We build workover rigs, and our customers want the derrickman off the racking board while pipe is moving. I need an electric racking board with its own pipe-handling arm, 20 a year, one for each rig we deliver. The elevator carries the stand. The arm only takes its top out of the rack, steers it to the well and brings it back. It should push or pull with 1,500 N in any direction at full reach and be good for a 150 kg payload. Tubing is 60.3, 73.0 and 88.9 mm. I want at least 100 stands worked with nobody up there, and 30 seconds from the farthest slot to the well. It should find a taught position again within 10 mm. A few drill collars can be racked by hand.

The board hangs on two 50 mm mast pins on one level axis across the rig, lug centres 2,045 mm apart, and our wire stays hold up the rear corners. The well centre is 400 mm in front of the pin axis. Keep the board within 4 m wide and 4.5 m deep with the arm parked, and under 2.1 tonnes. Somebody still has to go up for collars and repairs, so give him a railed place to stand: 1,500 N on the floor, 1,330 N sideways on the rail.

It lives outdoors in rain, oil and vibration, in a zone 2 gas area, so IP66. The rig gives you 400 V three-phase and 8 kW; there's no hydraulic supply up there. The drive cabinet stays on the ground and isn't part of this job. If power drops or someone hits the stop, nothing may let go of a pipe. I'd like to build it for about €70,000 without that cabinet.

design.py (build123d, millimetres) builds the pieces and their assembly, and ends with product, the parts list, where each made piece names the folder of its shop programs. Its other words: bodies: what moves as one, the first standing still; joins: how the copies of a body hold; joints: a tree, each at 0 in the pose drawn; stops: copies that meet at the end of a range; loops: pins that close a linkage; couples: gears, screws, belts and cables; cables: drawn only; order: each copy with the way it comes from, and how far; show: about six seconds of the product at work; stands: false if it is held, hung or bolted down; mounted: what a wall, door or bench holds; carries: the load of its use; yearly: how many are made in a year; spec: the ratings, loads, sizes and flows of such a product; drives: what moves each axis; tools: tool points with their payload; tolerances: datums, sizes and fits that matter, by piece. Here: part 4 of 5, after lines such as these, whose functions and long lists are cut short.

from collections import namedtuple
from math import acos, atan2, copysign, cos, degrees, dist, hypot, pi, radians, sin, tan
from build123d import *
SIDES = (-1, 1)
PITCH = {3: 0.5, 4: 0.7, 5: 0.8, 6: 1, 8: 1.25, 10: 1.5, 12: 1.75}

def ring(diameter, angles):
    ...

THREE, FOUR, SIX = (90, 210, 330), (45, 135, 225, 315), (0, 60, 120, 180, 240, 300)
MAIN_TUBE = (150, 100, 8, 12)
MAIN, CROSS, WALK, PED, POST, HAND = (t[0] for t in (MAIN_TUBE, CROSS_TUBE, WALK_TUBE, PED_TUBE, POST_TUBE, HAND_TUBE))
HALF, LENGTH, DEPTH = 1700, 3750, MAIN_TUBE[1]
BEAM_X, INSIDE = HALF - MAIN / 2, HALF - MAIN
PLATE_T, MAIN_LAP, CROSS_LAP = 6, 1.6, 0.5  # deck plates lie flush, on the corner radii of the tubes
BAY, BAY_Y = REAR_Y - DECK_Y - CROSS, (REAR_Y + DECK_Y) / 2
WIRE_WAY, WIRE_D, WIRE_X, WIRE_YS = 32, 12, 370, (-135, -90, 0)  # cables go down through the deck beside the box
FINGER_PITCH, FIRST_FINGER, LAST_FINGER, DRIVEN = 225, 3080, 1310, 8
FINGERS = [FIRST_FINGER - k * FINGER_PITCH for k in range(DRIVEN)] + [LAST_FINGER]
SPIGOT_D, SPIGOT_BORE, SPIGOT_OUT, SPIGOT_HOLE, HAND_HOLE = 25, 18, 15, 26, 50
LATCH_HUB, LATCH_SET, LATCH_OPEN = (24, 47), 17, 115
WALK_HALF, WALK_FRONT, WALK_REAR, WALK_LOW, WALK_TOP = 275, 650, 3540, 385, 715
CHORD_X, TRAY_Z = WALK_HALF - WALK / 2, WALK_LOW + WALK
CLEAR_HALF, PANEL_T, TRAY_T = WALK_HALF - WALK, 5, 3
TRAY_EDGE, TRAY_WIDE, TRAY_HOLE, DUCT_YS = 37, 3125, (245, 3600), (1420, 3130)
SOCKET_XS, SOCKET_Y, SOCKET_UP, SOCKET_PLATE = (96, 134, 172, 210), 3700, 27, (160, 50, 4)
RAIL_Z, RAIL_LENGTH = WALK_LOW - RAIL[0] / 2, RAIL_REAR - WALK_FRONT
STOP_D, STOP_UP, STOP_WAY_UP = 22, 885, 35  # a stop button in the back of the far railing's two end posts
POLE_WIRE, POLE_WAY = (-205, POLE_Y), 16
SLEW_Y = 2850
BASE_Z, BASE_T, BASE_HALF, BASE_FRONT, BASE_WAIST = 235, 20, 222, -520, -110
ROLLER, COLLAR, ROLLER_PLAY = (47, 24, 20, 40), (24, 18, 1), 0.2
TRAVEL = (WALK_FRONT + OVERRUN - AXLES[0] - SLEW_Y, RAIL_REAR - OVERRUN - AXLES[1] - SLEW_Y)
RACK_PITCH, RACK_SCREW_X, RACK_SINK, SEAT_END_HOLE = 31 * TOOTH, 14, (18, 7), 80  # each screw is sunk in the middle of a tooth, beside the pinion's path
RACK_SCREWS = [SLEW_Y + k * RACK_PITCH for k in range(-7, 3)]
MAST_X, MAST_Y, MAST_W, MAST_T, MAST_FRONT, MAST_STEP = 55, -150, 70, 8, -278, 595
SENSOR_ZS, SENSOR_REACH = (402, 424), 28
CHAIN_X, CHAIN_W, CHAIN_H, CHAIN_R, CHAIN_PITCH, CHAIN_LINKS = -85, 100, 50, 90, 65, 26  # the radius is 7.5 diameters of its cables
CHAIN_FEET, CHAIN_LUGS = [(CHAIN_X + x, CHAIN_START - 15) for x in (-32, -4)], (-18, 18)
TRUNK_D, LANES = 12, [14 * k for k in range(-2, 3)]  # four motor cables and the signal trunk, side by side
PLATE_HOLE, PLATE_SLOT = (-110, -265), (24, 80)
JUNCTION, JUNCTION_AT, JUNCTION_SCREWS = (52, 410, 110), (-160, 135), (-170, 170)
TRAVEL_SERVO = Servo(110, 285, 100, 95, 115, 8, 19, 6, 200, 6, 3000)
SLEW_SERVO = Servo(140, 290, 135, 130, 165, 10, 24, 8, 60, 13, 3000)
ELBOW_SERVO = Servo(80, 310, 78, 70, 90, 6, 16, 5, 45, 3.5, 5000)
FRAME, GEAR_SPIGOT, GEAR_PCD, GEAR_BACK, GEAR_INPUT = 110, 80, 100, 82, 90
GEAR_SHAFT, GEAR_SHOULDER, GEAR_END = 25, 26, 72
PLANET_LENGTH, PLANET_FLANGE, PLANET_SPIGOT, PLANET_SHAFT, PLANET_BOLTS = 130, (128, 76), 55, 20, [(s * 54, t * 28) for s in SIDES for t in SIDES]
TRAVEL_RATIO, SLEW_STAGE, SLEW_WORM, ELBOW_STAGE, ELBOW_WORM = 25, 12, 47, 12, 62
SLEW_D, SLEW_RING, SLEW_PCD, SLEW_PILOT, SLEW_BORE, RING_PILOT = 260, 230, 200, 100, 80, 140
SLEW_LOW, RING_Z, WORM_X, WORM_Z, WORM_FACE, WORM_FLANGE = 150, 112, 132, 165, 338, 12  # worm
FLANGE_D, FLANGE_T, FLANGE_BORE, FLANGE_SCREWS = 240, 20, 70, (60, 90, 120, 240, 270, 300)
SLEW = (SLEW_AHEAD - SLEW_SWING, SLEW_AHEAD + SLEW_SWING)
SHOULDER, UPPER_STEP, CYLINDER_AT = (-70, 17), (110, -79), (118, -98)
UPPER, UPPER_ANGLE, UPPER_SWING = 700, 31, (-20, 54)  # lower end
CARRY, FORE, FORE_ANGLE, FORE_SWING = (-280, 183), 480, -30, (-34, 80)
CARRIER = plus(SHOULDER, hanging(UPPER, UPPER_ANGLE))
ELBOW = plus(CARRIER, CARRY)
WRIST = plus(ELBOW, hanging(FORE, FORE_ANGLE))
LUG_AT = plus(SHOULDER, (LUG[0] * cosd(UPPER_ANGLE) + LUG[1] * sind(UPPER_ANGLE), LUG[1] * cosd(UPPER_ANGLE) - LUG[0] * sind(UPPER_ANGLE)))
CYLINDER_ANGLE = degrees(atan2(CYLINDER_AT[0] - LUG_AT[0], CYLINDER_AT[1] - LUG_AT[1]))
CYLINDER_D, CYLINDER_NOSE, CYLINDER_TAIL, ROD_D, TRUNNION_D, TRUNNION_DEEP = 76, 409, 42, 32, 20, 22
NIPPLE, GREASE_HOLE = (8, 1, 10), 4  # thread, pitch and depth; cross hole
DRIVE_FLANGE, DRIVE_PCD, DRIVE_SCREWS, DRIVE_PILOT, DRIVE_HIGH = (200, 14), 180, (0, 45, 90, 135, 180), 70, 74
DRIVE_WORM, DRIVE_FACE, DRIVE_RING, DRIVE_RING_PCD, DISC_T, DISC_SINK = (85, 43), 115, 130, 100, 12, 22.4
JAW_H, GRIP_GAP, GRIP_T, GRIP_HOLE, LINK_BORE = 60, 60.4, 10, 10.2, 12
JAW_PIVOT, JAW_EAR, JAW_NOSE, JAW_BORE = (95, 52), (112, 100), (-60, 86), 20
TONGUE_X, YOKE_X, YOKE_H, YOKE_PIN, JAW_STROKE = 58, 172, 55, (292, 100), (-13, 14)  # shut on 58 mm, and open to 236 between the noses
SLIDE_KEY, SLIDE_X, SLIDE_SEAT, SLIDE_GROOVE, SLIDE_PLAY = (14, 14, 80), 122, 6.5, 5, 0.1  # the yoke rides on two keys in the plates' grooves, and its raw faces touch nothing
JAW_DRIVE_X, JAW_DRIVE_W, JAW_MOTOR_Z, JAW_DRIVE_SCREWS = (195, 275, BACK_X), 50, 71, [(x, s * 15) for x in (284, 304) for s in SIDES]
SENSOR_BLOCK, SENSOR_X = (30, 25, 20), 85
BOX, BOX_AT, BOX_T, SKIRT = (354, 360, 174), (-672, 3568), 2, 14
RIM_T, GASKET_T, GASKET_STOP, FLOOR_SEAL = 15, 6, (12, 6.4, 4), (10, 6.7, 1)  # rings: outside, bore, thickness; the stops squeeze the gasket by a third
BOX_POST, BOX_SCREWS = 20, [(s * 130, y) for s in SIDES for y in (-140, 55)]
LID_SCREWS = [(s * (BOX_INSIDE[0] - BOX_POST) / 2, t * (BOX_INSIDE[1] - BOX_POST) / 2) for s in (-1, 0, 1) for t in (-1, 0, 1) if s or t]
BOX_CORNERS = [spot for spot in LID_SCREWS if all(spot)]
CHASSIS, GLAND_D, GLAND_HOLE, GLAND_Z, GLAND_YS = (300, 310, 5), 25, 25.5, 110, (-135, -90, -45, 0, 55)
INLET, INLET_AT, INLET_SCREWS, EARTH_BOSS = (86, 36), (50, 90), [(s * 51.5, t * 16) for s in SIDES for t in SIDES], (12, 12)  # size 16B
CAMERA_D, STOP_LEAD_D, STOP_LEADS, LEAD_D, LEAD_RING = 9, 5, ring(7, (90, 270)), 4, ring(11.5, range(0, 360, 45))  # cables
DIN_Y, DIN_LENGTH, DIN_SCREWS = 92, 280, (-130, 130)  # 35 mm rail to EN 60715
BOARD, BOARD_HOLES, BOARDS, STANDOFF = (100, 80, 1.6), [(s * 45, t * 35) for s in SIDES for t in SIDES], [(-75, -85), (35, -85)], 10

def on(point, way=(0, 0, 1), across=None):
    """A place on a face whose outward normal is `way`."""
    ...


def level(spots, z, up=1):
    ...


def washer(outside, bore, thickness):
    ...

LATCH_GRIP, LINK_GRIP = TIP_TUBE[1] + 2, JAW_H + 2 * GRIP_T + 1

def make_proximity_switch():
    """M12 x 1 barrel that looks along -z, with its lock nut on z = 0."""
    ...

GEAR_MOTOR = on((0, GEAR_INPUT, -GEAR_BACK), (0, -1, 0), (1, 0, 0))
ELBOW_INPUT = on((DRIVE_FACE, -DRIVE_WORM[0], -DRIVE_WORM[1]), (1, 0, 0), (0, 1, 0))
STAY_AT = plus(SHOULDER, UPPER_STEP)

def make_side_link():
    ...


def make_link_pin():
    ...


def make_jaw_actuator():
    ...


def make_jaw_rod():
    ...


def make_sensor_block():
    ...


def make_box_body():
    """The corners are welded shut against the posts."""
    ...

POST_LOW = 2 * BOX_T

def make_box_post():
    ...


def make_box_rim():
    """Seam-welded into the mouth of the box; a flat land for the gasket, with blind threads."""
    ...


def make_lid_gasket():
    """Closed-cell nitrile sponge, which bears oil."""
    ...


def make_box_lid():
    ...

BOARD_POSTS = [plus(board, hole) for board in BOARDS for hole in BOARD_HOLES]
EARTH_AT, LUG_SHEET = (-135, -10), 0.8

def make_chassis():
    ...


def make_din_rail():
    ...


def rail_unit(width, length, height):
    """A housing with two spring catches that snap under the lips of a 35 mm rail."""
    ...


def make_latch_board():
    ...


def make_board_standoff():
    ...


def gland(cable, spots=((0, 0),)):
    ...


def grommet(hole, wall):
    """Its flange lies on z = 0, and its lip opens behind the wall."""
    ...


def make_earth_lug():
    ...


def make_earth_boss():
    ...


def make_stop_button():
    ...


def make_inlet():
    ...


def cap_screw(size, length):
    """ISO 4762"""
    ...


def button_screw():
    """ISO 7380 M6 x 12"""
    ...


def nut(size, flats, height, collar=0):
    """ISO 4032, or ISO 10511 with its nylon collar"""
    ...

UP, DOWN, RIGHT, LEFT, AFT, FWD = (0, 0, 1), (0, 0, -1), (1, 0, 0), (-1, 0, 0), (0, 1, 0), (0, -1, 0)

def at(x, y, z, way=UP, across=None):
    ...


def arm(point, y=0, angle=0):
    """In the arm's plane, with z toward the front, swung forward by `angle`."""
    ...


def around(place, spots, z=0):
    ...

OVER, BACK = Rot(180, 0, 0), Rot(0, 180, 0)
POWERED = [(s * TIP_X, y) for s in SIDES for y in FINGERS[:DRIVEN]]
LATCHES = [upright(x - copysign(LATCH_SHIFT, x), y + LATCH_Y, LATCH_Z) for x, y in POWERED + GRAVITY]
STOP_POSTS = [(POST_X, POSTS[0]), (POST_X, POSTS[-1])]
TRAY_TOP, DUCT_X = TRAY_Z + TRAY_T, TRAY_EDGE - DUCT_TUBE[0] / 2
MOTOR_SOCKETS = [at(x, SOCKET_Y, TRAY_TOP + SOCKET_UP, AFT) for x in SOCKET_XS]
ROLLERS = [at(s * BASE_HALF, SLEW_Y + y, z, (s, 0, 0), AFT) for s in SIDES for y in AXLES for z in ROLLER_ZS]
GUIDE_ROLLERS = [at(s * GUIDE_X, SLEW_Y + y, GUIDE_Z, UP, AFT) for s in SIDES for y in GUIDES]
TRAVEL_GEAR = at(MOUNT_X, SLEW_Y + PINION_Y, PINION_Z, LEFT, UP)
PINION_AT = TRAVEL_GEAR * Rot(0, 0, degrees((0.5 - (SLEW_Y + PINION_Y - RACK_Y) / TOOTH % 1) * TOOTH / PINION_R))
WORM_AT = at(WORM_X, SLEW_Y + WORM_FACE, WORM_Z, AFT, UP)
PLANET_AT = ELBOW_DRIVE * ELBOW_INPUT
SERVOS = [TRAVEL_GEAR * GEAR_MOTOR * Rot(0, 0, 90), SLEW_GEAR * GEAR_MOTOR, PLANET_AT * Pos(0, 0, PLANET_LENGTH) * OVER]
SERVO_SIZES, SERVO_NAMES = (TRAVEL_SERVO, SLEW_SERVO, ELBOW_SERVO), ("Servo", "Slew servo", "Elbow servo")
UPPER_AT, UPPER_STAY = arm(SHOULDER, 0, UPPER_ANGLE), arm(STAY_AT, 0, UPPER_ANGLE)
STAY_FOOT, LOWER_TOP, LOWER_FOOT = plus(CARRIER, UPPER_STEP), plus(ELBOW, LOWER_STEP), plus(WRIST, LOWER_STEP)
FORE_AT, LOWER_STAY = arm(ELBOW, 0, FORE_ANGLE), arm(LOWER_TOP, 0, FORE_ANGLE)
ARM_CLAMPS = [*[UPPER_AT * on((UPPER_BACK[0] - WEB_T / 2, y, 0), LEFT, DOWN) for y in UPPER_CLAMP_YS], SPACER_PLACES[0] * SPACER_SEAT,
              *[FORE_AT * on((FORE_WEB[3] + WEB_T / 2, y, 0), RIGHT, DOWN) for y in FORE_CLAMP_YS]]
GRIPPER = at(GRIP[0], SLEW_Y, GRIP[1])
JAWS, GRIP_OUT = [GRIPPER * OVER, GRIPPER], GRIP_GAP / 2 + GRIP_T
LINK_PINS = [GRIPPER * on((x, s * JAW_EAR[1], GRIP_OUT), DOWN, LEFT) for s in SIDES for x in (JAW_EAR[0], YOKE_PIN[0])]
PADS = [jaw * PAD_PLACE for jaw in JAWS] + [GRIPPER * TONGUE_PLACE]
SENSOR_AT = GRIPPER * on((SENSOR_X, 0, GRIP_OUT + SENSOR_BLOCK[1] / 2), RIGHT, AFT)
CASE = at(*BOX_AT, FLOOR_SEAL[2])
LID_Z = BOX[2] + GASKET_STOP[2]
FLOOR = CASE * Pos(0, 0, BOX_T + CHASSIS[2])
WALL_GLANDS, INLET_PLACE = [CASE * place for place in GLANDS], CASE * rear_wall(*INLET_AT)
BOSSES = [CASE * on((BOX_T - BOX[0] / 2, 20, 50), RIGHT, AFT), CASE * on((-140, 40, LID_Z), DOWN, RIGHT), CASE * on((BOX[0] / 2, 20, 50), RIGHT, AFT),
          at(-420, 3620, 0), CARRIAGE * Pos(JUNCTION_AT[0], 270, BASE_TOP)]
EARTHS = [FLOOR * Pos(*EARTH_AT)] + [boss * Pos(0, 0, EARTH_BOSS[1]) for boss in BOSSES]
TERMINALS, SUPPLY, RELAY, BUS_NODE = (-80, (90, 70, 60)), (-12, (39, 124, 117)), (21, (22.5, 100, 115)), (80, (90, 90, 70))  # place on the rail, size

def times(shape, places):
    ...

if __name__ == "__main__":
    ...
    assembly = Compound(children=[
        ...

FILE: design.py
        *times(make_side_link(), [GRIPPER * Pos(JAW_EAR[0], s * JAW_EAR[1], GRIP_OUT - down) for s in SIDES for down in (LINK_GRIP - GRIP_T / 2, GRIP_T / 2)]),  # Side link
        *times(make_link_pin(), LINK_PINS),  # Link pin
        GRIPPER * make_jaw_actuator(),  # Jaw actuator-1
        GRIPPER * make_jaw_rod(),  # Jaw rod-1
        *times(cap_screw(6, 20), [p * OVER for p in around(GRIPPER, JAW_DRIVE_SCREWS, -GRIP_OUT)]),  # Actuator screw
        SENSOR_AT * make_sensor_block(),  # Sensor block-1
        SENSOR_AT * Pos(0, 0, SENSOR_BLOCK[2] / 2) * make_proximity_switch(),  # Pipe sensor-1
        CASE * make_box_body(),  # Box body-1
        *times(make_box_post(), around(CASE, BOX_CORNERS, POST_LOW)),  # Box post
        CASE * Pos(0, 0, BOX[2] - RIM_T) * make_box_rim(),  # Box rim-1
        *times(washer(*FLOOR_SEAL), around(CASE, BOX_SCREWS, -FLOOR_SEAL[2])),  # Floor seal
        CASE * Pos(0, 0, LID_Z - GASKET_T) * make_lid_gasket(),  # Lid gasket-1
        *times(washer(*GASKET_STOP), around(CASE, LID_SCREWS, BOX[2])),  # Gasket stop
        CASE * Pos(0, 0, LID_Z + BOX_T) * OVER * make_box_lid(),  # Box lid-1
        *times(button_screw(), around(CASE, LID_SCREWS, LID_Z + BOX_T)),  # Lid screw
        CASE * Pos(0, 0, BOX_T) * make_chassis(),  # Chassis-1
        *times(cap_screw(6, 14), around(FLOOR, BOX_SCREWS)),  # Box screw
        FLOOR * Pos(0, DIN_Y) * make_din_rail(),  # DIN rail-1
        *times(cap_screw(4, 5), around(FLOOR, [(x, DIN_Y) for x in DIN_SCREWS], 1)),  # Rail screw
        *times(make_earth_boss(), BOSSES),  # Earth boss
        *times(washer(8, 4.3, LUG_SHEET), EARTHS),  # Earth lock washer
        *times(make_earth_lug(), [p * Pos(0, 0, LUG_SHEET) for p in EARTHS]),  # Earth lug
        *times(cap_screw(4, 6), [p * Pos(0, 0, 2 * LUG_SHEET) for p in EARTHS]),  # Earth screw
        FLOOR * Pos(TERMINALS[0], DIN_Y) * rail_unit(*TERMINALS[1]),  # Terminal strip-1
        FLOOR * Pos(SUPPLY[0], DIN_Y) * rail_unit(*SUPPLY[1]),  # Power supply-1
        FLOOR * Pos(RELAY[0], DIN_Y) * rail_unit(*RELAY[1]),  # Safety relay-1
        FLOOR * Pos(BUS_NODE[0], DIN_Y) * rail_unit(*BUS_NODE[1]),  # Bus node-1
        *times(make_board_standoff(), around(FLOOR, BOARD_POSTS)),  # Board standoff
        *times(make_latch_board(), around(FLOOR, BOARDS, STANDOFF)),  # Latch board
        *times(cap_screw(3, 6), around(FLOOR, BOARD_POSTS, STANDOFF + BOARD[2])),  # Board screw
        *times(gland(LEAD_D, LEAD_RING), WALL_GLANDS[:2]),  # Lead gland
        WALL_GLANDS[2] * gland(CAMERA_D),  # Camera gland-1
        WALL_GLANDS[3] * gland(STOP_LEAD_D, STOP_LEADS),  # Stop gland-1
        WALL_GLANDS[4] * gland(TRUNK_D),  # Signal gland-1
        *times(nut(GLAND_D, 30, 5), [p * Pos(0, 0, -BOX_T) * OVER for p in WALL_GLANDS] + [p * Pos(0, 0, -SOCKET_PLATE[2]) * OVER for p in MOTOR_SOCKETS]),  # Lock nut
        *times(make_stop_button(), [at(x, y + POST / 2, WALK_TOP + STOP_UP, AFT) for x, y in STOP_POSTS]),  # Stop button
        INLET_PLACE * make_inlet(),  # Inlet-1
        *times(cap_screw(4, 12), around(INLET_PLACE, INLET_SCREWS, 4)),  # Inlet screw
        *times(nut(4, 7, 3.2, 1.8), [p * OVER for p in around(INLET_PLACE, INLET_SCREWS, -BOX_T)]),  # Inlet nut
        *times(grommet(WIRE_WAY, PLATE_T), [at(s * WIRE_X, BOX_AT[1] + y, z, way) for z, way in ((0, UP), (-DEPTH, DOWN)) for s in SIDES for y in WIRE_YS]),  # Deck grommet
        *times(grommet(WIRE_WAY, MAIN_TUBE[2]), [at(s * INSIDE, BAY_Y, -DEPTH / 2, (-s, 0, 0)) for s in SIDES]),  # Beam grommet
        at(*TRAY_HOLE, TRAY_TOP) * grommet(WIRE_WAY, TRAY_T),  # Tray grommet-1
        *times(grommet(POLE_WAY, PANEL_T), [at(*POLE_WIRE, WALK_TOP)] + [at(x, y - POST / 2, WALK_TOP + STOP_WAY_UP, FWD) for x, y in STOP_POSTS]),  # Panel grommet
    ])


# ---- Product

def C(name, *numbers):
    """Copies by their numbers."""
    return [f"{name}-{k}" for k in numbers]


def N(name, count, first=1):
    return C(name, *range(first, first + count))


def ones(*names):
    return [f"{name}-1" for name in names]


def xyz(place, *point):
    return [round(v, 3) for v in (place * Pos(*point)).position]


def way_of(place, way=UP):
    return [round(v, 5) for v in (place * Pos(way)).position - place.position]


S235, S355, C45, ALLOY, WEAR = "mild steel S235", "structural steel S355", "steel C45", "alloy steel 42CrMo4", "wear steel 450 HB"
GREY, DARK, ORANGE, YELLOW, OLIVE, GREEN, ZINC = "#b4b4b4 paint", "#434147 paint", "#ff800c paint", "#c2c018 paint", "#8f8c14 paint", "#74b878 paint", "zinc steel"
MADE = [
    (S355, GREY, "Side beam, Side cap, Front beam, Mast lug, Lug boss, Wing beam, Beam cap, Wing stringer, Wing edge, Wing brace, Wing plate, Corner plate, Rear beam, "
                 "Deck beam, Deck tie, Deck end, Deck floor, Outer deck, Inner deck, Stay trunnion, Tall post, Pedestal cap, Short post, Sloping brace, Pedestal rung, Pedestal tie, Step bar, "
                 "Tail stringer, Cable tray, Cable duct, Socket plate, Carriage plate, Carriage side, Guide post, Guide lug, Chain mast, Pinion guard, Earth boss"),
    (S355, "#7a1018 paint", "Tie bar"),
    (S235, DARK, "Finger"),
    (S355, DARK, "Finger root, Root spigot, Latch post, Railing post, Stop post, Post cap, Hand rail, Toe board, Chain eye, Pole shelf, Camera pole, Pole stay, Camera plate"),
    (S235, "#7c7c7c paint", "Saddle"),
    (S355, "#35cfcf paint", "Latch, Latch hub"),
    (S355, ORANGE, "Chord, Root frame, Root tie, Corner post, Walkway cap, Walkway post, Walkway tie, Deck rib, Half tie, Centre beam, Front panel, Rear panel, "
                   "Rail, Rail cap, End block, Rack seat, Limit flag"),
    (S355, "#d8b090 paint", "Slew flange"),
    (S355, "#5c3c38 paint", "Cheek, Carrier near, Carrier far, Carrier spacer"),
    (S355, YELLOW, "Upper link side, Upper link face, Upper link back, Link hub, Forearm side, Forearm web, Elbow hub, Side link"),
    (S355, GREEN, "Upper stay side, Upper stay face, Lower stay, Stay spacer"),
    (S355, "#b83010 paint", "Wrist plate, Wrist flange, Wrist hub"),
    (S355, OLIVE, "Gripper back, Gripper bottom, Gripper top, Sensor block"),
    (C45, OLIVE, "Jaw, Yoke, Nose roller"),
    (S355, ZINC, "Tie peg, Root shim, Drive mount, End washer, Bearing cap, Chassis"),
    (C45, "steel", "Rack"),
    (WEAR, "steel", "Track strip"),
    (ALLOY, "blackened steel", "Pinion"),
    (ALLOY, ZINC, "Long pin, Short pin, Trunnion pin, Elbow shaft"),
    ("stainless steel 304", "stainless steel", "Latch pin, Link pin"),
    ("phosphor bronze", "bronze", "Bush, Jaw sleeve, Slide key"),
    ("acetal (POM)", "dark grey plastic", "Contact pad"),
    (S235, "#00a8a8 paint", "Box body, Box post, Box rim, Box lid"),
    ("foam", "black rubber", "Lid gasket"),
    ("FR4", "green", "Latch board"),
    (S355, YELLOW, "Forearm back"),
    (S355, GREY, "Slew stop"),
    (S355, "#d8b090 paint", "Stop sector"),
]
STANDARD = {  # The rig shakes: all but the earth and lid screws go in with thread locker, and the dowels with retaining compound. Socket screws are class 12.9, bolts 8.8.
    "Saddle bolt": "ISO4017 M10x120", "Pinch bolt": "ISO4017 M10x20", "Latch set screw": "ISO4026 M6x6", "Latch screw": "ISO4762 M5x45", "E-clip": "DIN6799 9", "End block bolt": "ISO4017 M10x30",
    "Rack bolt": "ISO10642 M8x35", "Rack dowel": "ISO2338 8x24", "Clamp screw": "ISO4762 M5x25", "Camera screw": "ISO4762 M5x10", "Chain foot screw": "ISO4762 M6x12", "Chain head screw": "ISO4762 M8x20",
    "Roller nut": "ISO4032 M20x1.5", "Guide nut": "ISO4032 M20x1.5", "Guard screw": "ISO4762 M5x10", "Junction screw": "ISO4762 M8x35", "Mount screw": "ISO4762 M10x35", "Reducer screw": "ISO4762 M8x25",
    "Pinion screw": "ISO4762 M10x25", "Servo screw": "ISO4762 M8x25", "Slew screw": "ISO4762 M12x40", "Hub set screw": "ISO4026 M8x10", "Flange bolt": "ISO4017 M8x25",
    "Slew servo screw": "ISO4762 M10x25", "Elbow servo screw": "ISO4762 M6x25", "Disc screw": "ISO10642 M10x25", "Rod pin": "ISO2338 8x40", "Pad screw": "ISO4762 M5x14",
    "Pin screw": "ISO4762 M6x16", "Elbow screw": "ISO4762 M10x25", "Cap screw": "ISO4762 M6x30", "Wrist screw": "ISO4762 M12x35", "Wrist dowel": "ISO2338 8x24",
    "Gripper bolt": "ISO4017 M10x100", "Gripper nut": "ISO7040 M10", "Actuator screw": "ISO4762 M6x20", "Lid screw": "ISO7380 M6x12", "Box screw": "ISO4762 M6x14",
    "Rail screw": "ISO4762 M4x5", "Earth screw": "ISO4762 M4x6", "Board screw": "ISO4762 M3x6", "Inlet screw": "ISO4762 M4x12", "Inlet nut": "ISO10511 M4",
}


def threads(places, size, depth, pitch=None, male=False):
    return [{"male": male, "d": size, "pitch": pitch or PITCH[size], "from": xyz(p, 0, 0, 0), "to": xyz(p, 0, 0, -depth)} for p in places]


def bought(name, finish, **parts):
    """A unit, and for each of its parts the mass in grams and its threads."""
    return {part.replace("_", " "): {"bought": name, "finish": finish, "material": "rubber" if "rubber" in finish else "PA6" if "plastic" in finish else "steel",
                                     "grams": grams, **({"threads": sum(cut, [])} if cut else {})} for part, (grams, *cut) in parts.items()}


def motor_threads(place, motor):
    return threads(around(place, ring(motor.bolt_circle, FOUR)), motor.screw, 18)


def servo_name(motor):
    return (f"flameproof brushless servo motor 400 V {motor.torque * motor.rpm * pi / 30000:.1f} kW, {motor.torque} Nm, {motor.rpm} rpm, "
            "with 24 V brake and absolute encoder, IP66")


GEAR_THREADS = threads(level(ring(GEAR_PCD, FOUR), 0), 8, 18)
SHAFT_THREAD = threads(level([(0, 0)], GEAR_END - 0.5), 10, 24)
BARREL_THREAD = threads([Pos()], 12, SENSOR_REACH, 1, male=True)
GLAND_THREAD = threads([Pos()], GLAND_D, 10, 1.5, male=True)
STUD_THREAD = threads([Pos(0, 0, -19)], 20, 21, 1.5, male=True)
CYLINDER_UNIT = "flameproof servo electric cylinder 400 V 2.2 kW, motor alongside, roller screw, 18 kN, 260 stroke, 100 mm/s, with brake and absolute encoder, IP66"
LATCH_UNIT = "rotary latch actuator 24 V 7 W 3 Nm, spring return, with a position switch and M8 plug, Ex mb, IP66"
pieces = {
    **{name: {"folder": name.lower().replace(" ", "_"), "material": material, "finish": finish} for material, finish, names in MADE for name in names.split(", ")},
    "Front post": {"folder": "railing_post", "material": S355, "finish": "#55541a paint"},
    "Nose pin": {"folder": "latch_pin", "material": "stainless steel 304", "finish": "stainless steel"},
    **{name: {"bought": standard} for name, standard in STANDARD.items()},
    **bought(servo_name(TRAVEL_SERVO), "#8c8c90 paint", Servo=(8800,), Servo_rotor=(2400,)),
    **bought(servo_name(SLEW_SERVO), "#8c8c90 paint", Slew_servo=(15500,), Slew_servo_rotor=(4500,)),
    **bought(servo_name(ELBOW_SERVO), "#8c8c90 paint", Elbow_servo=(5600,), Elbow_servo_rotor=(1400,)),
    **bought(f"right-angle planetary reducer {TRAVEL_RATIO}:1, 110 frame", "#606068 paint",
             Travel_reducer=(7500, GEAR_THREADS, motor_threads(GEAR_MOTOR * OVER, TRAVEL_SERVO)), Travel_reducer_shaft=(2800, SHAFT_THREAD), Travel_reducer_hub=(300,)),
    **bought(f"right-angle planetary reducer {SLEW_STAGE}:1, 110 frame", "#606068 paint",
             Slew_reducer=(8000, GEAR_THREADS, motor_threads(GEAR_MOTOR * OVER, SLEW_SERVO)), Slew_reducer_shaft=(2800, SHAFT_THREAD), Slew_reducer_hub=(300,)),
    **bought(f"planetary reducer {ELBOW_STAGE}:1, 80 frame", "#606068 paint",
             Elbow_reducer=(2800, motor_threads(Pos(0, 0, PLANET_LENGTH), ELBOW_SERVO)), Elbow_reducer_shaft=(1100,), Elbow_reducer_hub=(300,)),
    **bought(f"heavy-duty enclosed slewing worm reducer 7 in, {SLEW_WORM}:1, 3.5 kNm, hollow input, on a sealed four-point ball ring", "#d8b090 paint",
             Slewing_case=(18000, threads(level(ring(SLEW_PCD, SIX), BASE_Z), 12, 22)),
             Slewing_ring=(10000, threads(level(ring(SLEW_PCD, FLANGE_SCREWS), RING_Z, -1), 12, 22)), Slewing_worm=(5000,)),
    **bought(f"enclosed slewing worm reducer 5 in, {ELBOW_WORM}:1, 1 kNm, on a sealed four-point ball ring", "#d8b090 paint",
             Elbow_case=(8000, threads(around(ELBOW_INPUT, PLANET_BOLTS), 8, 14)),
             Elbow_ring=(4500, threads(level(ring(DRIVE_RING_PCD, SIX), -DRIVE_HIGH, -1), 10, 20)), Elbow_worm=(1200,)),
    **bought(CYLINDER_UNIT, "#18a020 paint", Cylinder=(22000,)),
    **bought(CYLINDER_UNIT, "chrome", Cylinder_rod=(3000,)),
    **bought("self-locking screw actuator 24 V 100 W, 3 kN moving and 11 kN at rest, 35 stroke, with adjustable end switches, Ex d, IP66", "#6a6a6e paint",
             Jaw_actuator=(2600, threads(level(JAW_DRIVE_SCREWS, -GRIP_GAP / 2, -1), 6, 12)), Jaw_rod=(300,)),
    **bought(LATCH_UNIT, DARK, Latch_gear_head=(450,), Latch_shaft=(80,)),
    **bought(LATCH_UNIT, "#a010a0 paint", Latch_motor=(420,)),
    **bought("sealed stud track roller KRE47, with eccentric collar", "steel", Roller_stud=(210, STUD_THREAD), Roller=(190,), Guide_stud=(210, STUD_THREAD), Guide_roller=(190,)),
    **bought("sealed spherical roller bearing 25 x 52 x 23, BS2-2205-2RS", "steel", Elbow_bearing_inner=(70,), Elbow_bearing_outer=(190,)),
    **bought("polyurethane buffer 24 x 90 x 40 on a steel back with M8 stud, 90 J", "black rubber", Rail_buffer=(150, threads([Pos()], 8, 10, male=True))),
    "Tie clip": {"bought": "R-clip DIN 11024, 4 mm spring wire, for a 20 mm pin", "finish": ZINC, "material": "spring steel", "grams": 17, "flexible": True},
    **bought("strain relief clamp for five 12 mm cables", "black plastic", Cable_clamp=(25,)),
    **bought("split twin clamp for a 12 and an 8 mm cable", "black plastic", Arm_clamp=(13,)),
    **bought("galvanised long-link chain DIN 763, 4 mm, 27 links", "#303030 paint", Side_chain=(240,)),
    **bought("galvanised long-link chain DIN 763, 4 mm, 13 links", "#303030 paint", Bow_chain=(120,)),
    **bought(f"cable chain {CHAIN_W} x {CHAIN_H}, bend radius {CHAIN_R}, with end brackets", "#dcdcdc plastic",
             Cable_chain=(4400, threads(level(CHAIN_FEET, TRAY_Z + TRAY_T, -1), 6, 12)), Chain_bracket=(120, threads([on((MAST_X, y, 0), RIGHT) for y in CHAIN_LUGS], 8, 18))),
    **bought("Ex e terminal box 410 x 110 x 52 with terminal block and glands", "#909090 paint", Junction_box=(3200, threads(level([(0, y) for y in JUNCTION_SCREWS], 0), 8, 16))),
    **bought("inductive proximity switch M12 x 1, 24 V, 4 mm range, Ex ec", "nickel", Limit_switch=(30, BARREL_THREAD)),
    **bought("photoelectric sensor M12 x 1, 24 V, Ex ec", "nickel", Pipe_sensor=(30, BARREL_THREAD)),
    **bought("flameproof camera 24 V 4 W", "#c01010 paint", Camera=(550,)),
    **bought("parallel key DIN 6885 A 8 x 7 x 40", "steel", Key=(17,)),
    **bought("parallel key DIN 6885 A 12 x 8 x 90", "steel", Elbow_key=(66,)),
    **bought("grease nipple DIN 71412 M8 x 1", ZINC, Grease_nipple=(4, threads([Pos()], NIPPLE[0], 5.5, NIPPLE[1], male=True))),
    **bought("top-hat rail 35 x 7.5, 280 long", ZINC, DIN_rail=(90,)),
    **bought("rail terminal strip 230 V 16 A, double-deck, 24 ways, with sealed fuses and earth terminals, Ex ec", "grey plastic", Terminal_strip=(350,)),
    **bought("rail power supply 230 V to 24 V 10 A 240 W, Ex ec", "light grey plastic", Power_supply=(600,)),
    **bought("rail safety relay 24 V, two channels, three sealed 8 A contacts, Ex ec nC", "yellow plastic", Safety_relay=(190,)),
    **bought("fieldbus I/O node 24 V with RS-485 port and reversing motor output, Ex ec", "blue plastic", Bus_node=(400,)),
    **bought("hexagon standoff M3 x 10, male and female", "brass", Board_standoff=(2, threads([Pos()], 3, 4.5, male=True), threads([Pos(0, 0, STANDOFF)], 3, 7))),
    **bought("cable gland M25 x 1.5 with an insert for eight 4 mm leads, Ex e, IP68", "nickel", Lead_gland=(70, GLAND_THREAD)),
    **bought("cable gland M25 x 1.5 for 6 to 13 mm, Ex e, IP68", "nickel", Camera_gland=(70, GLAND_THREAD)),
    **bought("cable gland M25 x 1.5 for 9 to 16 mm, Ex e, IP68", "nickel", Signal_gland=(70, GLAND_THREAD)),
    **bought("cable gland M25 x 1.5 with an insert for two 5 mm leads, Ex e, IP68", "nickel", Stop_gland=(70, GLAND_THREAD)),
    **bought("hybrid motor socket M23 in an M25 x 1.5 bulkhead, keyed, 400 V 20 A, Ex de, IP66", "nickel", Motor_socket=(110, GLAND_THREAD)),
    **bought("spacer ring 12 x 6.4 x 4", ZINC, Gasket_stop=(2.5,)),
    **bought("bonded sealing washer M6", ZINC, Floor_seal=(0.3,)),
    **bought("ring terminal M4 for the earth wire", "tin", Earth_lug=(2,)),
    **bought("serrated lock washer DIN 6798 A 4.3", ZINC, Earth_lock_washer=(0.2,)),
    **bought("rubber grommet for a 32 hole in 6 plate", "black rubber", Deck_grommet=(4,)),
    **bought("rubber grommet for a 32 hole in 8 plate", "black rubber", Beam_grommet=(5,)),
    **bought("rubber grommet for a 32 hole in 3 sheet", "black rubber", Tray_grommet=(3,)),
    **bought("rubber grommet for a 36 hole in 12 plate", "black rubber", Cheek_grommet=(7,)),
    **bought("rubber grommet for a 16 hole in 5 plate", "black rubber", Panel_grommet=(2,)),
    **bought("lock nut M25 x 1.5", "nickel", Lock_nut=(12, threads([Pos(0, 0, 5)], GLAND_D, 5, 1.5))),
    **bought("emergency stop button M22 x 1.5, two sealed contacts, 24 V, Ex de, IP66", "red plastic", Stop_button=(60, threads([Pos()], STOP_D, 10, 1.5, male=True))),
    **bought("heavy-duty mains inlet size 16B, keyed, with flange gasket, power, signal and screened bus modules, 230 V 16 A, Ex ec, locked by screws", "grey paint", Inlet=(320,)),
}


def join(how, firsts, seconds):
    """Joins copy by copy; the shorter list is spread evenly over the longer."""
    count = max(len(firsts), len(seconds))
    return [[firsts[k * len(firsts) // count], seconds[k * len(seconds) // count], how] for k in range(count)]


def weld(firsts, *others):
    return [pair for seconds in others for pair in join("weld", firsts, seconds)]


def two(name):
    return N(name, 2)


def four(name):
    return N(name, 4)


BANK, LEVERS, MOTORS = len(FINGERS), len(LATCHES), len(POWERED)
TIP_POSTS = [f"Latch post-{k}" for side in range(2) for k in (*range(side * DRIVEN + 1, (side + 1) * DRIVEN + 1), MOTORS + side + 1)]
WING_POSTS = N("Latch post", 6, MOTORS + 3)
LOW_CHORDS, TOP_CHORDS, ROOT_FRAMES = two("Chord"), C("Chord", 3, 4), two("Root frame")
GLAND_SET = two("Lead gland") + ones("Camera gland", "Stop gland", "Signal gland")
RAIL_POSTS = N("Railing post", 3) + ["Stop post-1", "Railing post-4", "Stop post-2"]
SPAN_POSTS, SPAN_ENDS, BOW_POSTS, REAR_POSTS = RAIL_POSTS[:2] + RAIL_POSTS[3:5], RAIL_POSTS[1:3] + RAIL_POSTS[4:], RAIL_POSTS[::3], RAIL_POSTS[2::3]
RAIL_UNITS = ones("Terminal strip", "Power supply", "Safety relay", "Bus node")
joins = [  # MAG welds throughout; the deck panels are plug-welded to the ribs under the railing posts
    *weld(two("Side beam"), two("Side cap"), two("Front beam"), two("Wing beam"), two("Wing brace"), ones("Rear beam"), two("Deck beam"), two("Stay trunnion"),
          two("Wing plate"), two("Corner plate"), two("Outer deck")),
    *weld(two("Front beam"), two("Mast lug"), two("Wing stringer"), two("Corner plate")), *weld(two("Mast lug"), four("Lug boss")),
    *weld(two("Wing beam"), two("Beam cap"), two("Wing edge"), two("Wing plate"), WING_POSTS),
    *weld(two("Wing stringer"), two("Wing edge"), two("Wing brace")), *weld(two("Wing plate"), two("Wing edge"), two("Wing brace")), *weld(two("Corner plate"), two("Wing brace")),
    *weld(two("Deck beam"), C("Beam cap", 3, 4), two("Deck tie"), two("Deck end"), two("Deck floor"), two("Outer deck"), two("Inner deck"), C("Tall post", 1, 3), C("Short post", 1, 3)),
    *weld(ones("Rear beam"), two("Deck tie"), two("Deck end"), two("Deck floor"), two("Outer deck"), two("Inner deck"), C("Tall post", 2, 4), C("Short post", 2, 4)),
    *weld(two("Deck end"), two("Deck floor"), two("Inner deck")), *weld(ones("Pedestal tie"), C("Tall post", 2, 4), two("Tail stringer"), ones("Cable tray")),
    *weld(four("Tall post"), four("Pedestal cap"), four("Sloping brace"), four("Pedestal rung"), C("Step bar", 1, 4)),
    *weld(four("Short post"), four("Sloping brace"), four("Pedestal rung"), C("Step bar", 3, 6)), *weld(four("Pedestal rung"), C("Step bar", 2, 5)),
    *weld(ROOT_FRAMES, C("Tall post", 1, 3), two("Tail stringer"), LOW_CHORDS, TOP_CHORDS, two("Rail"), REAR_POSTS, C("Walkway tie", 2), *[C("Deck rib", k) for k in (1, 8)],
          ones("Rear panel"), ones("Cable tray")),
    *weld(LOW_CHORDS, two("Corner post"), N("Walkway post", 6), two("Rail")), *weld(two("Rail"), four("Track strip"), four("End block")),
    *weld(TOP_CHORDS, two("Corner post"), N("Walkway post", 6), ones("Front panel"), SPAN_POSTS, *[C("Deck rib", k) for k in range(2, 8)]),
    *weld(two("Corner post"), two("Walkway cap"), ones("Walkway tie"), two("Rail")), *weld(ones("Front panel"), N("Deck rib", 6, 2)), *weld(ones("Rear panel"), C("Deck rib", 8)),
    *weld(ones("Centre beam"), four("Root tie"), four("Half tie"), C("Walkway cap", 3, 4), C("Walkway post", 7), two("Rack seat"), two("Limit flag")),
    *weld(ones("Chord"), N("Half tie", 3), ones("Cable tray")), *weld(ones("Root frame"), C("Half tie", 4)), *weld(C("Walkway post", 7), ones("Walkway tie")),
    *weld(two("Tail stringer"), four("Root tie")), *weld(ones("Cable tray"), ones("Cable duct", "Socket plate")),
    *weld(RAIL_POSTS + ones("Front post"), N("Post cap", 7)), *weld(ones("Front post"), ones("Front panel"), N("Chain eye", 6, 17)),
    *weld(SPAN_POSTS, ones("Front panel")), *weld(REAR_POSTS, ones("Rear panel")),
    *weld(two("Toe board"), RAIL_POSTS, ones("Front post")),
    *weld(SPAN_POSTS, four("Hand rail"), N("Chain eye", 8)), *weld(SPAN_ENDS, four("Hand rail"), N("Chain eye", 8, 9)), *weld(BOW_POSTS, N("Chain eye", 6, 23)),
    *weld(ones("Pole shelf"), C("Railing post", 3), ones("Camera pole"), ones("Pole stay")), *weld(ones("Camera pole"), ones("Pole stay"), ones("Camera plate")),
    *join("linked", N("Side chain", 8), N("Chain eye", 8)), *join("linked", N("Side chain", 8), N("Chain eye", 8, 9)),
    *join("linked", N("Bow chain", 6), N("Chain eye", 6, 17)), *join("linked", N("Bow chain", 6), N("Chain eye", 6, 23)),
    *join("rests", ones("Tie bar"), two("Wing beam")), *join("rests", two("Tie peg"), ones("Tie bar")), *join("snap", two("Tie clip"), two("Tie peg")),
    *weld(N("Finger", 2 * BANK), N("Finger root", 2 * BANK), TIP_POSTS), *weld(N("Finger root", 2 * BANK), N("Root spigot", 2 * BANK)), *weld(N("Latch", LEVERS), N("Latch hub", LEVERS)),
    *weld(ones("Carriage plate"), two("Carriage side"), ones("Chain mast"), ones("Slew stop"), two("Guide post")), *weld(two("Guide post"), two("Guide lug")),
    *weld(ones("Slew flange"), two("Cheek"), ones("Stop sector")),
    *weld(two("Upper link side"), *[C("Link hub", k) for k in (1, 2)], ones("Upper link face"), ones("Upper link back")),
    *weld(two("Upper stay side"), *[C("Link hub", k) for k in (3, 4)], ones("Upper stay face")),
    *weld(N("Carrier spacer", 3), ones("Carrier near"), ones("Carrier far")),
    *weld(two("Forearm side"), ones("Elbow hub"), ones("Forearm web"), ones("Forearm back")), *weld(ones("Forearm web"), ones("Forearm back")),
    *weld(two("Lower stay"), C("Link hub", 5), ones("Stay spacer")),
    *weld(two("Wrist plate"), ones("Wrist flange"), *[C("Wrist hub", k) for k in (1, 2)]), *weld(ones("Gripper top"), ones("Sensor block")),
    *join("press", N("Bush", 14), N("Link hub", 5) + two("Wrist hub")), *join("press", two("Wrist dowel"), ones("Gripper back")),
    *join("press", ones("Elbow bearing inner"), ones("Elbow shaft")), *join("press", ones("Rod pin"), ones("Yoke")), *join("press", N("Rack dowel", len(RACK_SCREWS)), two("Rack seat")),
    *weld(ones("Box body", "Box lid", "Box body", "Inner deck", "Carriage plate"), N("Earth boss", 5)),
    *weld(ones("Box body"), four("Box post"), ones("Box rim")), *join("glue", ones("Lid gasket"), ones("Box lid")), *join("press", N("Gasket stop", 8), ones("Lid gasket")),
    *join("snap", RAIL_UNITS, ones("DIN rail")),
]


def pin_set(number):
    """A flanged pin with its screws and nipple; they count through the long, the short and the trunnion pins."""
    name = (N("Long pin", 5) + N("Short pin", 3) + two("Trunnion pin"))[number - 1]
    return [name, *N("Pin screw", 3, 3 * number - 2), *(C("Grease nipple", number) if number <= 8 else [])]


def clamp_set(*numbers):
    """Arm clamps with their screws, which count on from the chain mast's."""
    return [copy for k in numbers for copy in (f"Arm clamp-{k}", f"Clamp screw-{4 + k}")]


def rotor(number, name):
    return ones(f"{SERVO_NAMES[number - 1]} rotor", f"{name} reducer hub")


bodies = {
    "frame": ones("Rear beam"),
    "carriage": ones("Carriage plate", "Slew stop", "Chain mast", "Chain bracket", "Junction box", "Drive mount", "Travel reducer", "Servo", "Slewing case", "Slew reducer", "Slew servo")
    + two("Carriage side") + two("Guide post") + two("Guide lug") + two("Limit switch") + N("Roller stud", 8) + N("Roller nut", 8) + four("Guide stud") + two("Junction screw")
    + four("Mount screw") + four("Reducer screw") + four("Servo screw") + four("Slew servo screw") + N("Slew screw", 6) + four("Flange bolt") + two("Chain head screw")
    + two("Cable clamp") + four("Clamp screw") + four("Guide nut") + ones("Pinion guard") + four("Guard screw") + C("Earth boss", 5) + C("Earth lock washer", 6) + C("Earth lug", 6) + C("Earth screw", 6),
    "pinion": ones("Pinion", "Travel reducer shaft", "Key", "End washer", "Pinion screw"),
    "travel rotor": rotor(1, "Travel"),
    "slew worm": ones("Slewing worm", "Slew reducer shaft") + C("Key", 2),
    "slew rotor": rotor(2, "Slew"),
    "head": ones("Slewing ring", "Slew flange", "Stop sector", "Cheek grommet") + two("Cheek") + N("Slew screw", 6, 7) + pin_set(1) + pin_set(3) + pin_set(9) + pin_set(10),
    "upper link": two("Upper link side") + ones("Upper link face", "Upper link back") + two("Link hub") + four("Bush") + pin_set(6) + clamp_set(1, 2),
    "upper stay": two("Upper stay side") + ones("Upper stay face") + C("Link hub", 3, 4) + N("Bush", 4, 5),
    "cylinder": ones("Cylinder"),
    "cylinder rod": ones("Cylinder rod"),
    "carrier": ones("Carrier near", "Carrier far", "Elbow case", "Elbow reducer", "Elbow bearing outer", "Bearing cap") + N("Carrier spacer", 3) + N("Elbow screw", 5)
    + four("Cap screw") + N("Flange bolt", 4, 5) + ones("Elbow servo") + four("Elbow servo screw") + pin_set(2) + pin_set(4) + pin_set(5) + clamp_set(3),
    "elbow worm": ones("Elbow worm", "Elbow reducer shaft"),
    "elbow rotor": rotor(3, "Elbow"),
    "forearm": two("Forearm side") + two("Elbow key") + ones("Forearm web", "Forearm back", "Elbow hub", "Elbow shaft", "Elbow ring", "Elbow bearing inner", "Hub set screw")
    + N("Disc screw", 6) + pin_set(7) + clamp_set(4, 5),
    "lower stay": two("Lower stay") + ones("Stay spacer") + C("Link hub", 5) + C("Bush", 9, 10) + pin_set(8),
    "wrist": two("Wrist plate") + two("Wrist hub") + N("Bush", 4, 11) + four("Wrist screw") + two("Wrist dowel") + four("Gripper bolt") + four("Gripper nut") + two("Jaw sleeve")
    + four("Actuator screw") + ones("Wrist flange", "Gripper back", "Gripper bottom", "Gripper top", "Jaw actuator", "Sensor block", "Pipe sensor"),
    "tongue": ones("Yoke", "Jaw rod", "Rod pin") + two("Slide key") + C("Contact pad", 3) + C("Pad screw", 5, 6),
    **{f"jaw {k}": [f"Jaw-{k}", f"Contact pad-{k}", *N("Pad screw", 2, 2 * k - 1), f"Nose pin-{k}", f"E-clip-{12 + k}"] for k in (1, 2)},
    **{f"nose roller {k}": C("Nose roller", k) for k in (1, 2)},
    **{f"jaw link {k}": N("Side link", 2, 2 * k - 1) + N("Link pin", 2, 2 * k - 1) + N("E-clip", 2, 7 + 2 * k) for k in (1, 2)},
    **{f"latch {k}": [f"Latch-{k}", f"Latch hub-{k}", f"Latch set screw-{k}", *(C("Latch shaft", k) if k <= MOTORS else C("Latch pin", k - MOTORS) + C("E-clip", k - MOTORS))]
       for k in range(1, LEVERS + 1)},
    **{f"roller {k}": C("Roller", k) for k in range(1, 9)},
    **{f"guide roller {k}": C("Guide roller", k) for k in range(1, 5)},
}


def joint(name, fixed, moves, place, axis=None, span=None, kind="hinge", **more):
    return {"name": name, "type": kind, "on": fixed, "moves": moves, "at": xyz(place, 0, 0, 0), "axis": axis or way_of(place), **({"range": list(span)} if span else {}), **more}


def loop(first, second, place, axis=AFT):
    return {"between": [first, second], "at": xyz(place, 0, 0, 0), "axis": axis}

joints = [
    joint("travel", "frame", "carriage", at(0, SLEW_Y, RAIL_Z), AFT, TRAVEL, "slide"),
    joint("slew", "carriage", "head", at(0, SLEW_Y, RING_Z), UP, SLEW),
    joint("shoulder", "head", "upper link", arm(SHOULDER), AFT, [a - UPPER_ANGLE for a in UPPER_SWING]),
    joint("carrier", "upper link", "carrier", arm(CARRIER), AFT),
    joint("elbow", "carrier", "forearm", arm(ELBOW), AFT, [a - FORE_ANGLE for a in FORE_SWING]),
    joint("wrist", "forearm", "wrist", arm(WRIST), AFT),
    joint("grip", "wrist", "tongue", GRIPPER * Pos(YOKE_X, 0), RIGHT, JAW_STROKE, "slide"),
    joint("upper stay", "head", "upper stay", arm(STAY_AT), AFT),
    joint("lower stay", "carrier", "lower stay", arm(LOWER_TOP), AFT),
    joint("cylinder", "head", "cylinder", arm(CYLINDER_AT), AFT),
    joint("cylinder rod", "cylinder", "cylinder rod", arm(CYLINDER_AT, 0, CYLINDER_ANGLE) * Pos(0, -CYLINDER_NOSE), way_of(arm(LUG_AT, 0, CYLINDER_ANGLE), FWD), kind="slide"),
    joint("pinion", "carriage", "pinion", TRAVEL_GEAR * Pos(0, 0, GEAR_SHOULDER), RIGHT),
    joint("travel rotor", "carriage", "travel rotor", SERVOS[0]),
    joint("slew worm", "carriage", "slew worm", WORM_AT),
    joint("slew rotor", "carriage", "slew rotor", SERVOS[1]),
    joint("elbow worm", "carrier", "elbow worm", PLANET_AT),
    joint("elbow rotor", "carrier", "elbow rotor", SERVOS[2]),
    *[joint(f"jaw {k}", "wrist", f"jaw {k}", jaw * Pos(*JAW_PIVOT)) for k, jaw in enumerate(JAWS, 1)],
    *[joint(f"nose roller {k}", f"jaw {k}", f"nose roller {k}", jaw * Pos(*JAW_NOSE)) for k, jaw in enumerate(JAWS, 1)],
    *[joint(f"jaw link {k}", "tongue", f"jaw link {k}", jaw * Pos(*YOKE_PIN)) for k, jaw in enumerate(JAWS, 1)],
    *[joint(f"latch {k}", "frame", f"latch {k}", place, RIGHT, (0, 90 if k <= MOTORS else LATCH_OPEN)) for k, place in enumerate(LATCHES, 1)],
    *[joint(f"roller {k}", "carriage", f"roller {k}", place * Pos(0, 0, ROLLER[1] / 2)) for k, place in enumerate(ROLLERS, 1)],
    *[joint(f"guide roller {k}", "carriage", f"guide roller {k}", place * Pos(0, 0, ROLLER[1] / 2)) for k, place in enumerate(GUIDE_ROLLERS, 1)],
]


def put(copies, way=UP, travel=300, **more):
    return {"put": copies, "from": list(way), "travel": travel, **more}


def sides(copies, travel=300, toward=1):
    """The first half comes from the near side, the second from the far side; with toward = -1, from the corridor."""
    half = len(copies) // 2
    return [put(copies[:half], (-toward, 0, 0), travel), put(copies[half:], (toward, 0, 0), travel)]


def group(name, steps, way=UP, travel=300):
    return [{"group": name, "steps": steps}, put([f"@{name}"], way, travel)]


def first(*copies):
    return {"put": list(copies)}


def pinned(number, way):
    pin, *rest = pin_set(number)
    return [put([pin], way, 200), put(rest, way, 100)]


def clamped(*numbers):
    return [put([copy], way_of(ARM_CLAMPS[k - 1]), 40) for k in numbers for copy in clamp_set(k)]


def bushed(first_bush, count):
    return [put(C("Bush", *range(first_bush + k, first_bush + count, 2)), way, 100) for k, way in enumerate((FWD, AFT))]


def motor(number):
    name, way = SERVO_NAMES[number - 1], [-v for v in way_of(SERVOS[number - 1])]
    return [put(ones(name, f"{name} rotor"), way, 120), put(four(f"{name} screw"), way, 60)]


def padded(number):
    way = way_of(PADS[number - 1])
    return [put(C("Contact pad", number), way, 40), put(N("Pad screw", 2, 2 * number - 1), way, 40)]


def reducer(name):
    return ones(f"{name} reducer", f"{name} reducer shaft", f"{name} reducer hub")


def earthed(number):
    return [put(C(name, number), way_of(EARTHS[number - 1]), 25) for name in ("Earth lock washer", "Earth lug", "Earth screw")]


def end_stop(number, way):
    cap_and_buffer = [first(f"Rail cap-{number}"), put(C("Rail buffer", number), [-v for v in way], 40)]
    return [*group(f"end stop {number}", cap_and_buffer, way, 100), put(N("End block bolt", 2, 2 * number - 1), way, 60)]


def finger_steps(k):
    """The finger is lowered short of the side beam, and its spigot is then pushed home."""
    side = -1 if k <= BANK else 1
    steps = [first(f"Finger-{k}"), put(C("Finger root", k), (side, 0, 0), 60), put(C("Root spigot", k), (side, 0, 0), 60), put([TIP_POSTS[k - 1]], (-side, 0, 0), 80),
             put(C("Root shim", k), (side, 0, 0), 30)]
    return [{"group": f"finger {k}", "steps": steps}, {"put": [f"@finger {k}"], "path": [[-side * SPIGOT_OUT, 0, 0], [0, 0, 250]]}]


WALKWAY = [
    first("Centre beam-1"), put(C("Walkway cap", 3), FWD, 50), put(C("Walkway cap", 4), AFT, 50), put(two("Rack seat"), DOWN, 60), put(two("Limit flag"), RIGHT, 60),
    put(four("Half tie"), LEFT, 100), *sides(four("Root tie"), 100), *sides(two("Tail stringer"), 100), put(ones("Chord"), LEFT, 100), put(ones("Cable tray"), UP, 100),
    put(ones("Cable duct", "Socket plate"), UP, 100), *sides(ROOT_FRAMES, 100), put(C("Chord", 2), RIGHT, 100), put(two("Corner post"), FWD, 100), put(two("Rail"), DOWN, 150),
    put(C("End block", 1, 3), FWD, 60), put(C("End block", 2, 4), AFT, 60), *sides(four("Track strip"), 40, -1), put(N("Walkway post", 7), UP, 400), put(TOP_CHORDS),
    put(two("Walkway tie") + N("Deck rib", 8)), put(two("Walkway cap")), put(ones("Front panel", "Rear panel")),
]
STEELWORK = [
    first("Rear beam-1"), *sides(two("Side beam")), put(two("Side cap"), AFT, 50), put(two("Deck beam")), put(two("Wing beam")), *sides(two("Beam cap"), 50, -1),
    *sides(C("Beam cap", 3, 4), 50, -1), put(two("Front beam")), *sides(two("Mast lug"), 100, -1), put(C("Lug boss", 1, 3), LEFT, 50), put(C("Lug boss", 2, 4), RIGHT, 50),
    put(two("Wing stringer")), put(two("Wing edge")), put(two("Wing brace")), put(two("Wing plate")), put(two("Corner plate")), put(two("Deck tie") + two("Deck end")),
    put(two("Deck floor"), DOWN, 100), put(two("Outer deck")), put(two("Inner deck")), *sides(two("Stay trunnion"), 100), put(WING_POSTS),
    put(four("Tall post"), UP, 500), put(four("Short post"), UP, 500), put(four("Pedestal rung"), UP, 400), put(C("Sloping brace", 1, 3), FWD, 100), put(C("Sloping brace", 2, 4), AFT, 100),
    put(four("Pedestal cap")), put(N("Step bar", 6)), put(ones("Pedestal tie")), *group("walkway", WALKWAY), put(RAIL_POSTS + ones("Front post")),
    put(N("Post cap", 7)), put(two("Toe board")), put(four("Hand rail")), put(N("Chain eye", 8), AFT, 50), put(N("Chain eye", 8, 9) + N("Chain eye", 6, 23), FWD, 50), *sides(N("Chain eye", 6, 17), 50),
    put(ones("Pole shelf"), AFT, 100), put(ones("Camera pole"), AFT, 100), put(ones("Pole stay"), LEFT, 100), put(ones("Camera plate")), put(C("Earth boss", 4), UP, 50),
]
FINGER_BANKS = [
    *[step for k in range(1, 2 * BANK + 1) for step in finger_steps(k)], *sides(N("Saddle", 2 * BANK)), put(N("Saddle bolt", 4 * BANK), DOWN, 150),
    put(N("Pinch bolt", 2 * BANK), DOWN, 50),
    *[step for k in range(1, LEVERS + 1) for step in group(f"lever {k}", [first(f"Latch-{k}"), put(C("Latch hub", k), RIGHT, 60)], UP, 100)],
    *[put(C("Latch gear head", k) + C("Latch motor", k) + C("Latch shaft", k), LEFT if k <= DRIVEN else RIGHT, 90) for k in range(1, MOTORS + 1)],
    *sides(N("Latch screw", 2 * MOTORS), 110), put(C("Latch pin", 1, 3, 4, 5), RIGHT, 80), put(C("Latch pin", 2, 6, 7, 8), LEFT, 80),
    put(N("E-clip", 8), UP, 60), put(N("Latch set screw", LEVERS), UP, 60),
]
TRAVEL_DRIVE = [
    first("Drive mount-1"), put(reducer("Travel"), RIGHT, 120), put(four("Reducer screw"), LEFT, 80), put(ones("Key"), way_of(PINION_AT, RIGHT), 80), put(ones("Pinion"), LEFT, 80),
    put(ones("End washer"), LEFT, 30), put(ones("Pinion screw"), LEFT, 50), *motor(1),
    put(ones("Pinion guard"), LEFT, 120), put(two("Guard screw"), FWD, 40), put(C("Guard screw", 3, 4), AFT, 40),
]
CARRIAGE_STEPS = [
    first("Carriage plate-1"), put(two("Carriage side")), put(ones("Chain mast") + two("Guide post") + C("Earth boss", 5)), put(two("Guide lug")), put(ones("Slew stop"), DOWN),
    put(ones("Slewing case", "Slewing ring", "Slewing worm"), DOWN), put(N("Slew screw", 6), UP, 80),
    *group("slew reducer", [first(*reducer("Slew")), put(C("Key", 2), UP, 80)], AFT, 150),
    {"put": two("Flange bolt"), "path": [[0, -60, 0], [-60, 0, 0], [0, 0, -200]]}, put(C("Flange bolt", 3, 4), FWD, 60), *motor(2),
    put(ones("Junction box"), DOWN), put(two("Junction screw"), UP, 80), *earthed(6),
    *[put(C("Roller stud", k) + C("Roller", k), LEFT if k <= 4 else RIGHT, 80) for k in range(1, 9)], *sides(N("Roller nut", 8), 40, -1),
    *[put(C("Guide stud", k) + C("Guide roller", k), UP, 100) for k in range(1, 5)], put(four("Guide nut"), DOWN, 30),
    *group("travel drive", TRAVEL_DRIVE, UP, 450), put(four("Mount screw"), DOWN, 80), put(two("Limit switch") + two("Cable clamp"), RIGHT, 60), put(four("Clamp screw"), RIGHT, 60),
    put(ones("Rack"), UP, 25),  # laid on the pinion between the guide rollers, it goes in with the carriage
]
GRIPPER_STEPS = [
    first("Gripper bottom-1"), put(ones("Gripper back")), put(two("Wrist dowel"), RIGHT, 50),
    *group("jaw drive", [first("Jaw actuator-1", "Jaw rod-1"), put(ones("Yoke"), LEFT, 250), put(ones("Rod pin"), DOWN, 80), put(ones("Slide key"), DOWN, 30),
                         {"put": C("Slide key", 2), "path": [[0, 0, SLIDE_SEAT + 1], [-150, 0, 0]]}, *padded(3)]), put(four("Actuator screw"), DOWN, 50),
    put(two("Jaw sleeve")), *[step for k in (1, 2) for step in group(f"jaw {k}", [first(f"Jaw-{k}"), *padded(k)])],
    {"group": "gripper top", "steps": [first("Gripper top-1"), put(ones("Sensor block")), put(ones("Pipe sensor"), RIGHT, 60)]},
    {"put": ["@gripper top"], "path": [[0, 0, SLIDE_GROOVE + 0.5], [-450, 0, 0]]},
    put(four("Gripper bolt"), UP, 150), put(four("Gripper nut"), DOWN, 40), put(C("Side link", 1, 3), DOWN, 40), put(C("Side link", 2, 4), UP, 80),
    put(two("Nose roller"), LEFT, 60), put(four("Link pin") + two("Nose pin"), UP, 150), put(N("E-clip", 6, 9), RIGHT, 30),
    *group("wrist bracket", [first("Wrist flange-1"), put(two("Wrist plate"), RIGHT), put(two("Wrist hub"), FWD, 150), *bushed(11, 4)], RIGHT, 100), put(four("Wrist screw"), RIGHT, 60),
]
ARM_STEPS = [
    *group("head", [first("Slew flange-1"), put(ones("Stop sector"), RIGHT, 100), put(two("Cheek"), DOWN), put(ones("Cheek grommet"), AFT, 30)], DOWN, 500),
    put(N("Slew screw", 6, 7), DOWN, 80),
    *group("upper link", [first("Upper link side-2"), put(two("Link hub"), FWD, 150), put(ones("Upper link face", "Upper link back"), FWD, 150),
                          put(ones("Upper link side"), FWD, 150), *bushed(1, 4), *clamped(2),
                          *[{"put": [copy], "path": [way_of(UPPER_AT, move) for move in ((-27, 0, 0), (0, 70, 0), (150, 0, 0))]} for copy in clamp_set(1)]], DOWN, 600), *pinned(1, FWD),
    *group("upper stay", [first("Upper stay side-2"), put(C("Link hub", 3, 4), FWD, 150), put(ones("Upper stay face"), FWD, 150), put(ones("Upper stay side"), FWD, 150),
                          *bushed(5, 4)], way_of(UPPER_STAY, RIGHT), 400), *pinned(3, AFT),
    put(ones("Cylinder", "Cylinder rod"), way_of(UPPER_STAY, RIGHT), 200), *pinned(9, FWD), *pinned(10, AFT), *pinned(6, FWD),
    *group("carrier", [
        first("Carrier far-1"), put(N("Carrier spacer", 3), FWD, 150), put(ones("Carrier near"), FWD, 100), *clamped(3),
        put(ones("Elbow case", "Elbow ring", "Elbow worm"), AFT, 100), put(N("Elbow screw", 5), AFT, 120),
        *group("forearm", [first("Forearm side-2"), put(ones("Elbow hub"), FWD, 150), put(ones("Forearm web"), FWD, 150), put(ones("Forearm back"), FWD, 150),
                           put(ones("Forearm side"), FWD, 150), *clamped(4, 5)], DOWN, 400),
        *group("elbow shaft", [first("Elbow shaft-1"), put(C("Elbow key", 1), LEFT, 80), put(C("Elbow key", 2), RIGHT, 80)], AFT, 300), put(N("Disc screw", 6), AFT, 60), put(ones("Hub set screw"), DOWN, 120),
        put(ones("Elbow bearing inner", "Elbow bearing outer"), FWD, 60), put(ones("Bearing cap"), FWD, 60), put(four("Cap screw"), FWD, 60),
        put(reducer("Elbow"), RIGHT, 100), put(N("Flange bolt", 4, 5), RIGHT, 60), *motor(3),
        *group("lower stay", [first("Lower stay-2"), put(C("Link hub", 5) + ones("Stay spacer"), FWD, 150), put(ones("Lower stay"), FWD, 150), *bushed(9, 2)], way_of(LOWER_STAY, FWD), 400), *pinned(5, FWD),
    ], DOWN, 600), *pinned(2, FWD), *pinned(4, FWD),
    *group("gripper", GRIPPER_STEPS, DOWN, 250), *pinned(7, AFT), *pinned(8, AFT),
]
BOX_STEPS = [
    *earthed(5), put(four("Floor seal"), UP, 20),
    *group("box", [first("Box body-1"), put(four("Box post")), put(C("Earth boss", 1, 3), RIGHT, 30), put(ones("Box rim")), put(ones("Chassis")), *earthed(1), *earthed(2), *earthed(4),
                   put(GLAND_SET, RIGHT, 50), put(N("Lock nut", 5), LEFT, 30), put(ones("Inlet"), AFT, 80),
                   put(four("Inlet screw"), AFT, 40), put(four("Inlet nut"), FWD, 30)], LEFT, 400),
    put(four("Box screw")), put(N("Board standoff", 8)), put(two("Latch board")), put(N("Board screw", 8)),
    put(ones("DIN rail")), put(two("Rail screw")), put(RAIL_UNITS),
    *group("lid", [first("Box lid-1"), put(C("Earth boss", 2), DOWN, 50), put(ones("Lid gasket"), DOWN, 50), put(N("Gasket stop", 8), DOWN, 30), *earthed(3)]), put(N("Lid screw", 8), UP, 50),
]
order = [
    *STEELWORK, put(N("Deck grommet", 6) + ones("Tray grommet", "Panel grommet"), UP, 30), put(N("Deck grommet", 6, 7), DOWN, 30), put(C("Panel grommet", 2, 3), FWD, 30),
    *sides(two("Beam grommet"), 30, -1), *FINGER_BANKS,
    *end_stop(2, AFT), *end_stop(4, AFT), *group("carriage", CARRIAGE_STEPS, FWD, 3400), put(N("Rack bolt", len(RACK_SCREWS)), DOWN, 60),
    put(N("Rack dowel", 6) + N("Rack dowel", 3, 8), DOWN), {"put": C("Rack dowel", 7), "path": [[0, 0, -60], [PLATE_HOLE[0] - RACK_SCREW_X, 0, 0], [0, 0, -300]]},
    *end_stop(1, FWD), *end_stop(3, FWD),
    *ARM_STEPS, *BOX_STEPS, put(four("Motor socket") + two("Stop button"), AFT, 60), put(N("Lock nut", 4, 6), FWD, 40),
    {"put": ones("Cable chain", "Chain bracket"), "in_place": "threaded"},  # fed in from the rear, link by link
    put(two("Chain foot screw"), DOWN, 60), put(two("Chain head screw"), RIGHT, 60),
    {"put": N("Side chain", 8) + N("Bow chain", 6), "in_place": "threaded"}, put(ones("Camera")), put(two("Camera screw"), UP, 100),
    put(ones("Tie bar"), UP, 100), put(two("Tie peg"), UP, 180), put(two("Tie clip"), RIGHT, 60),
]
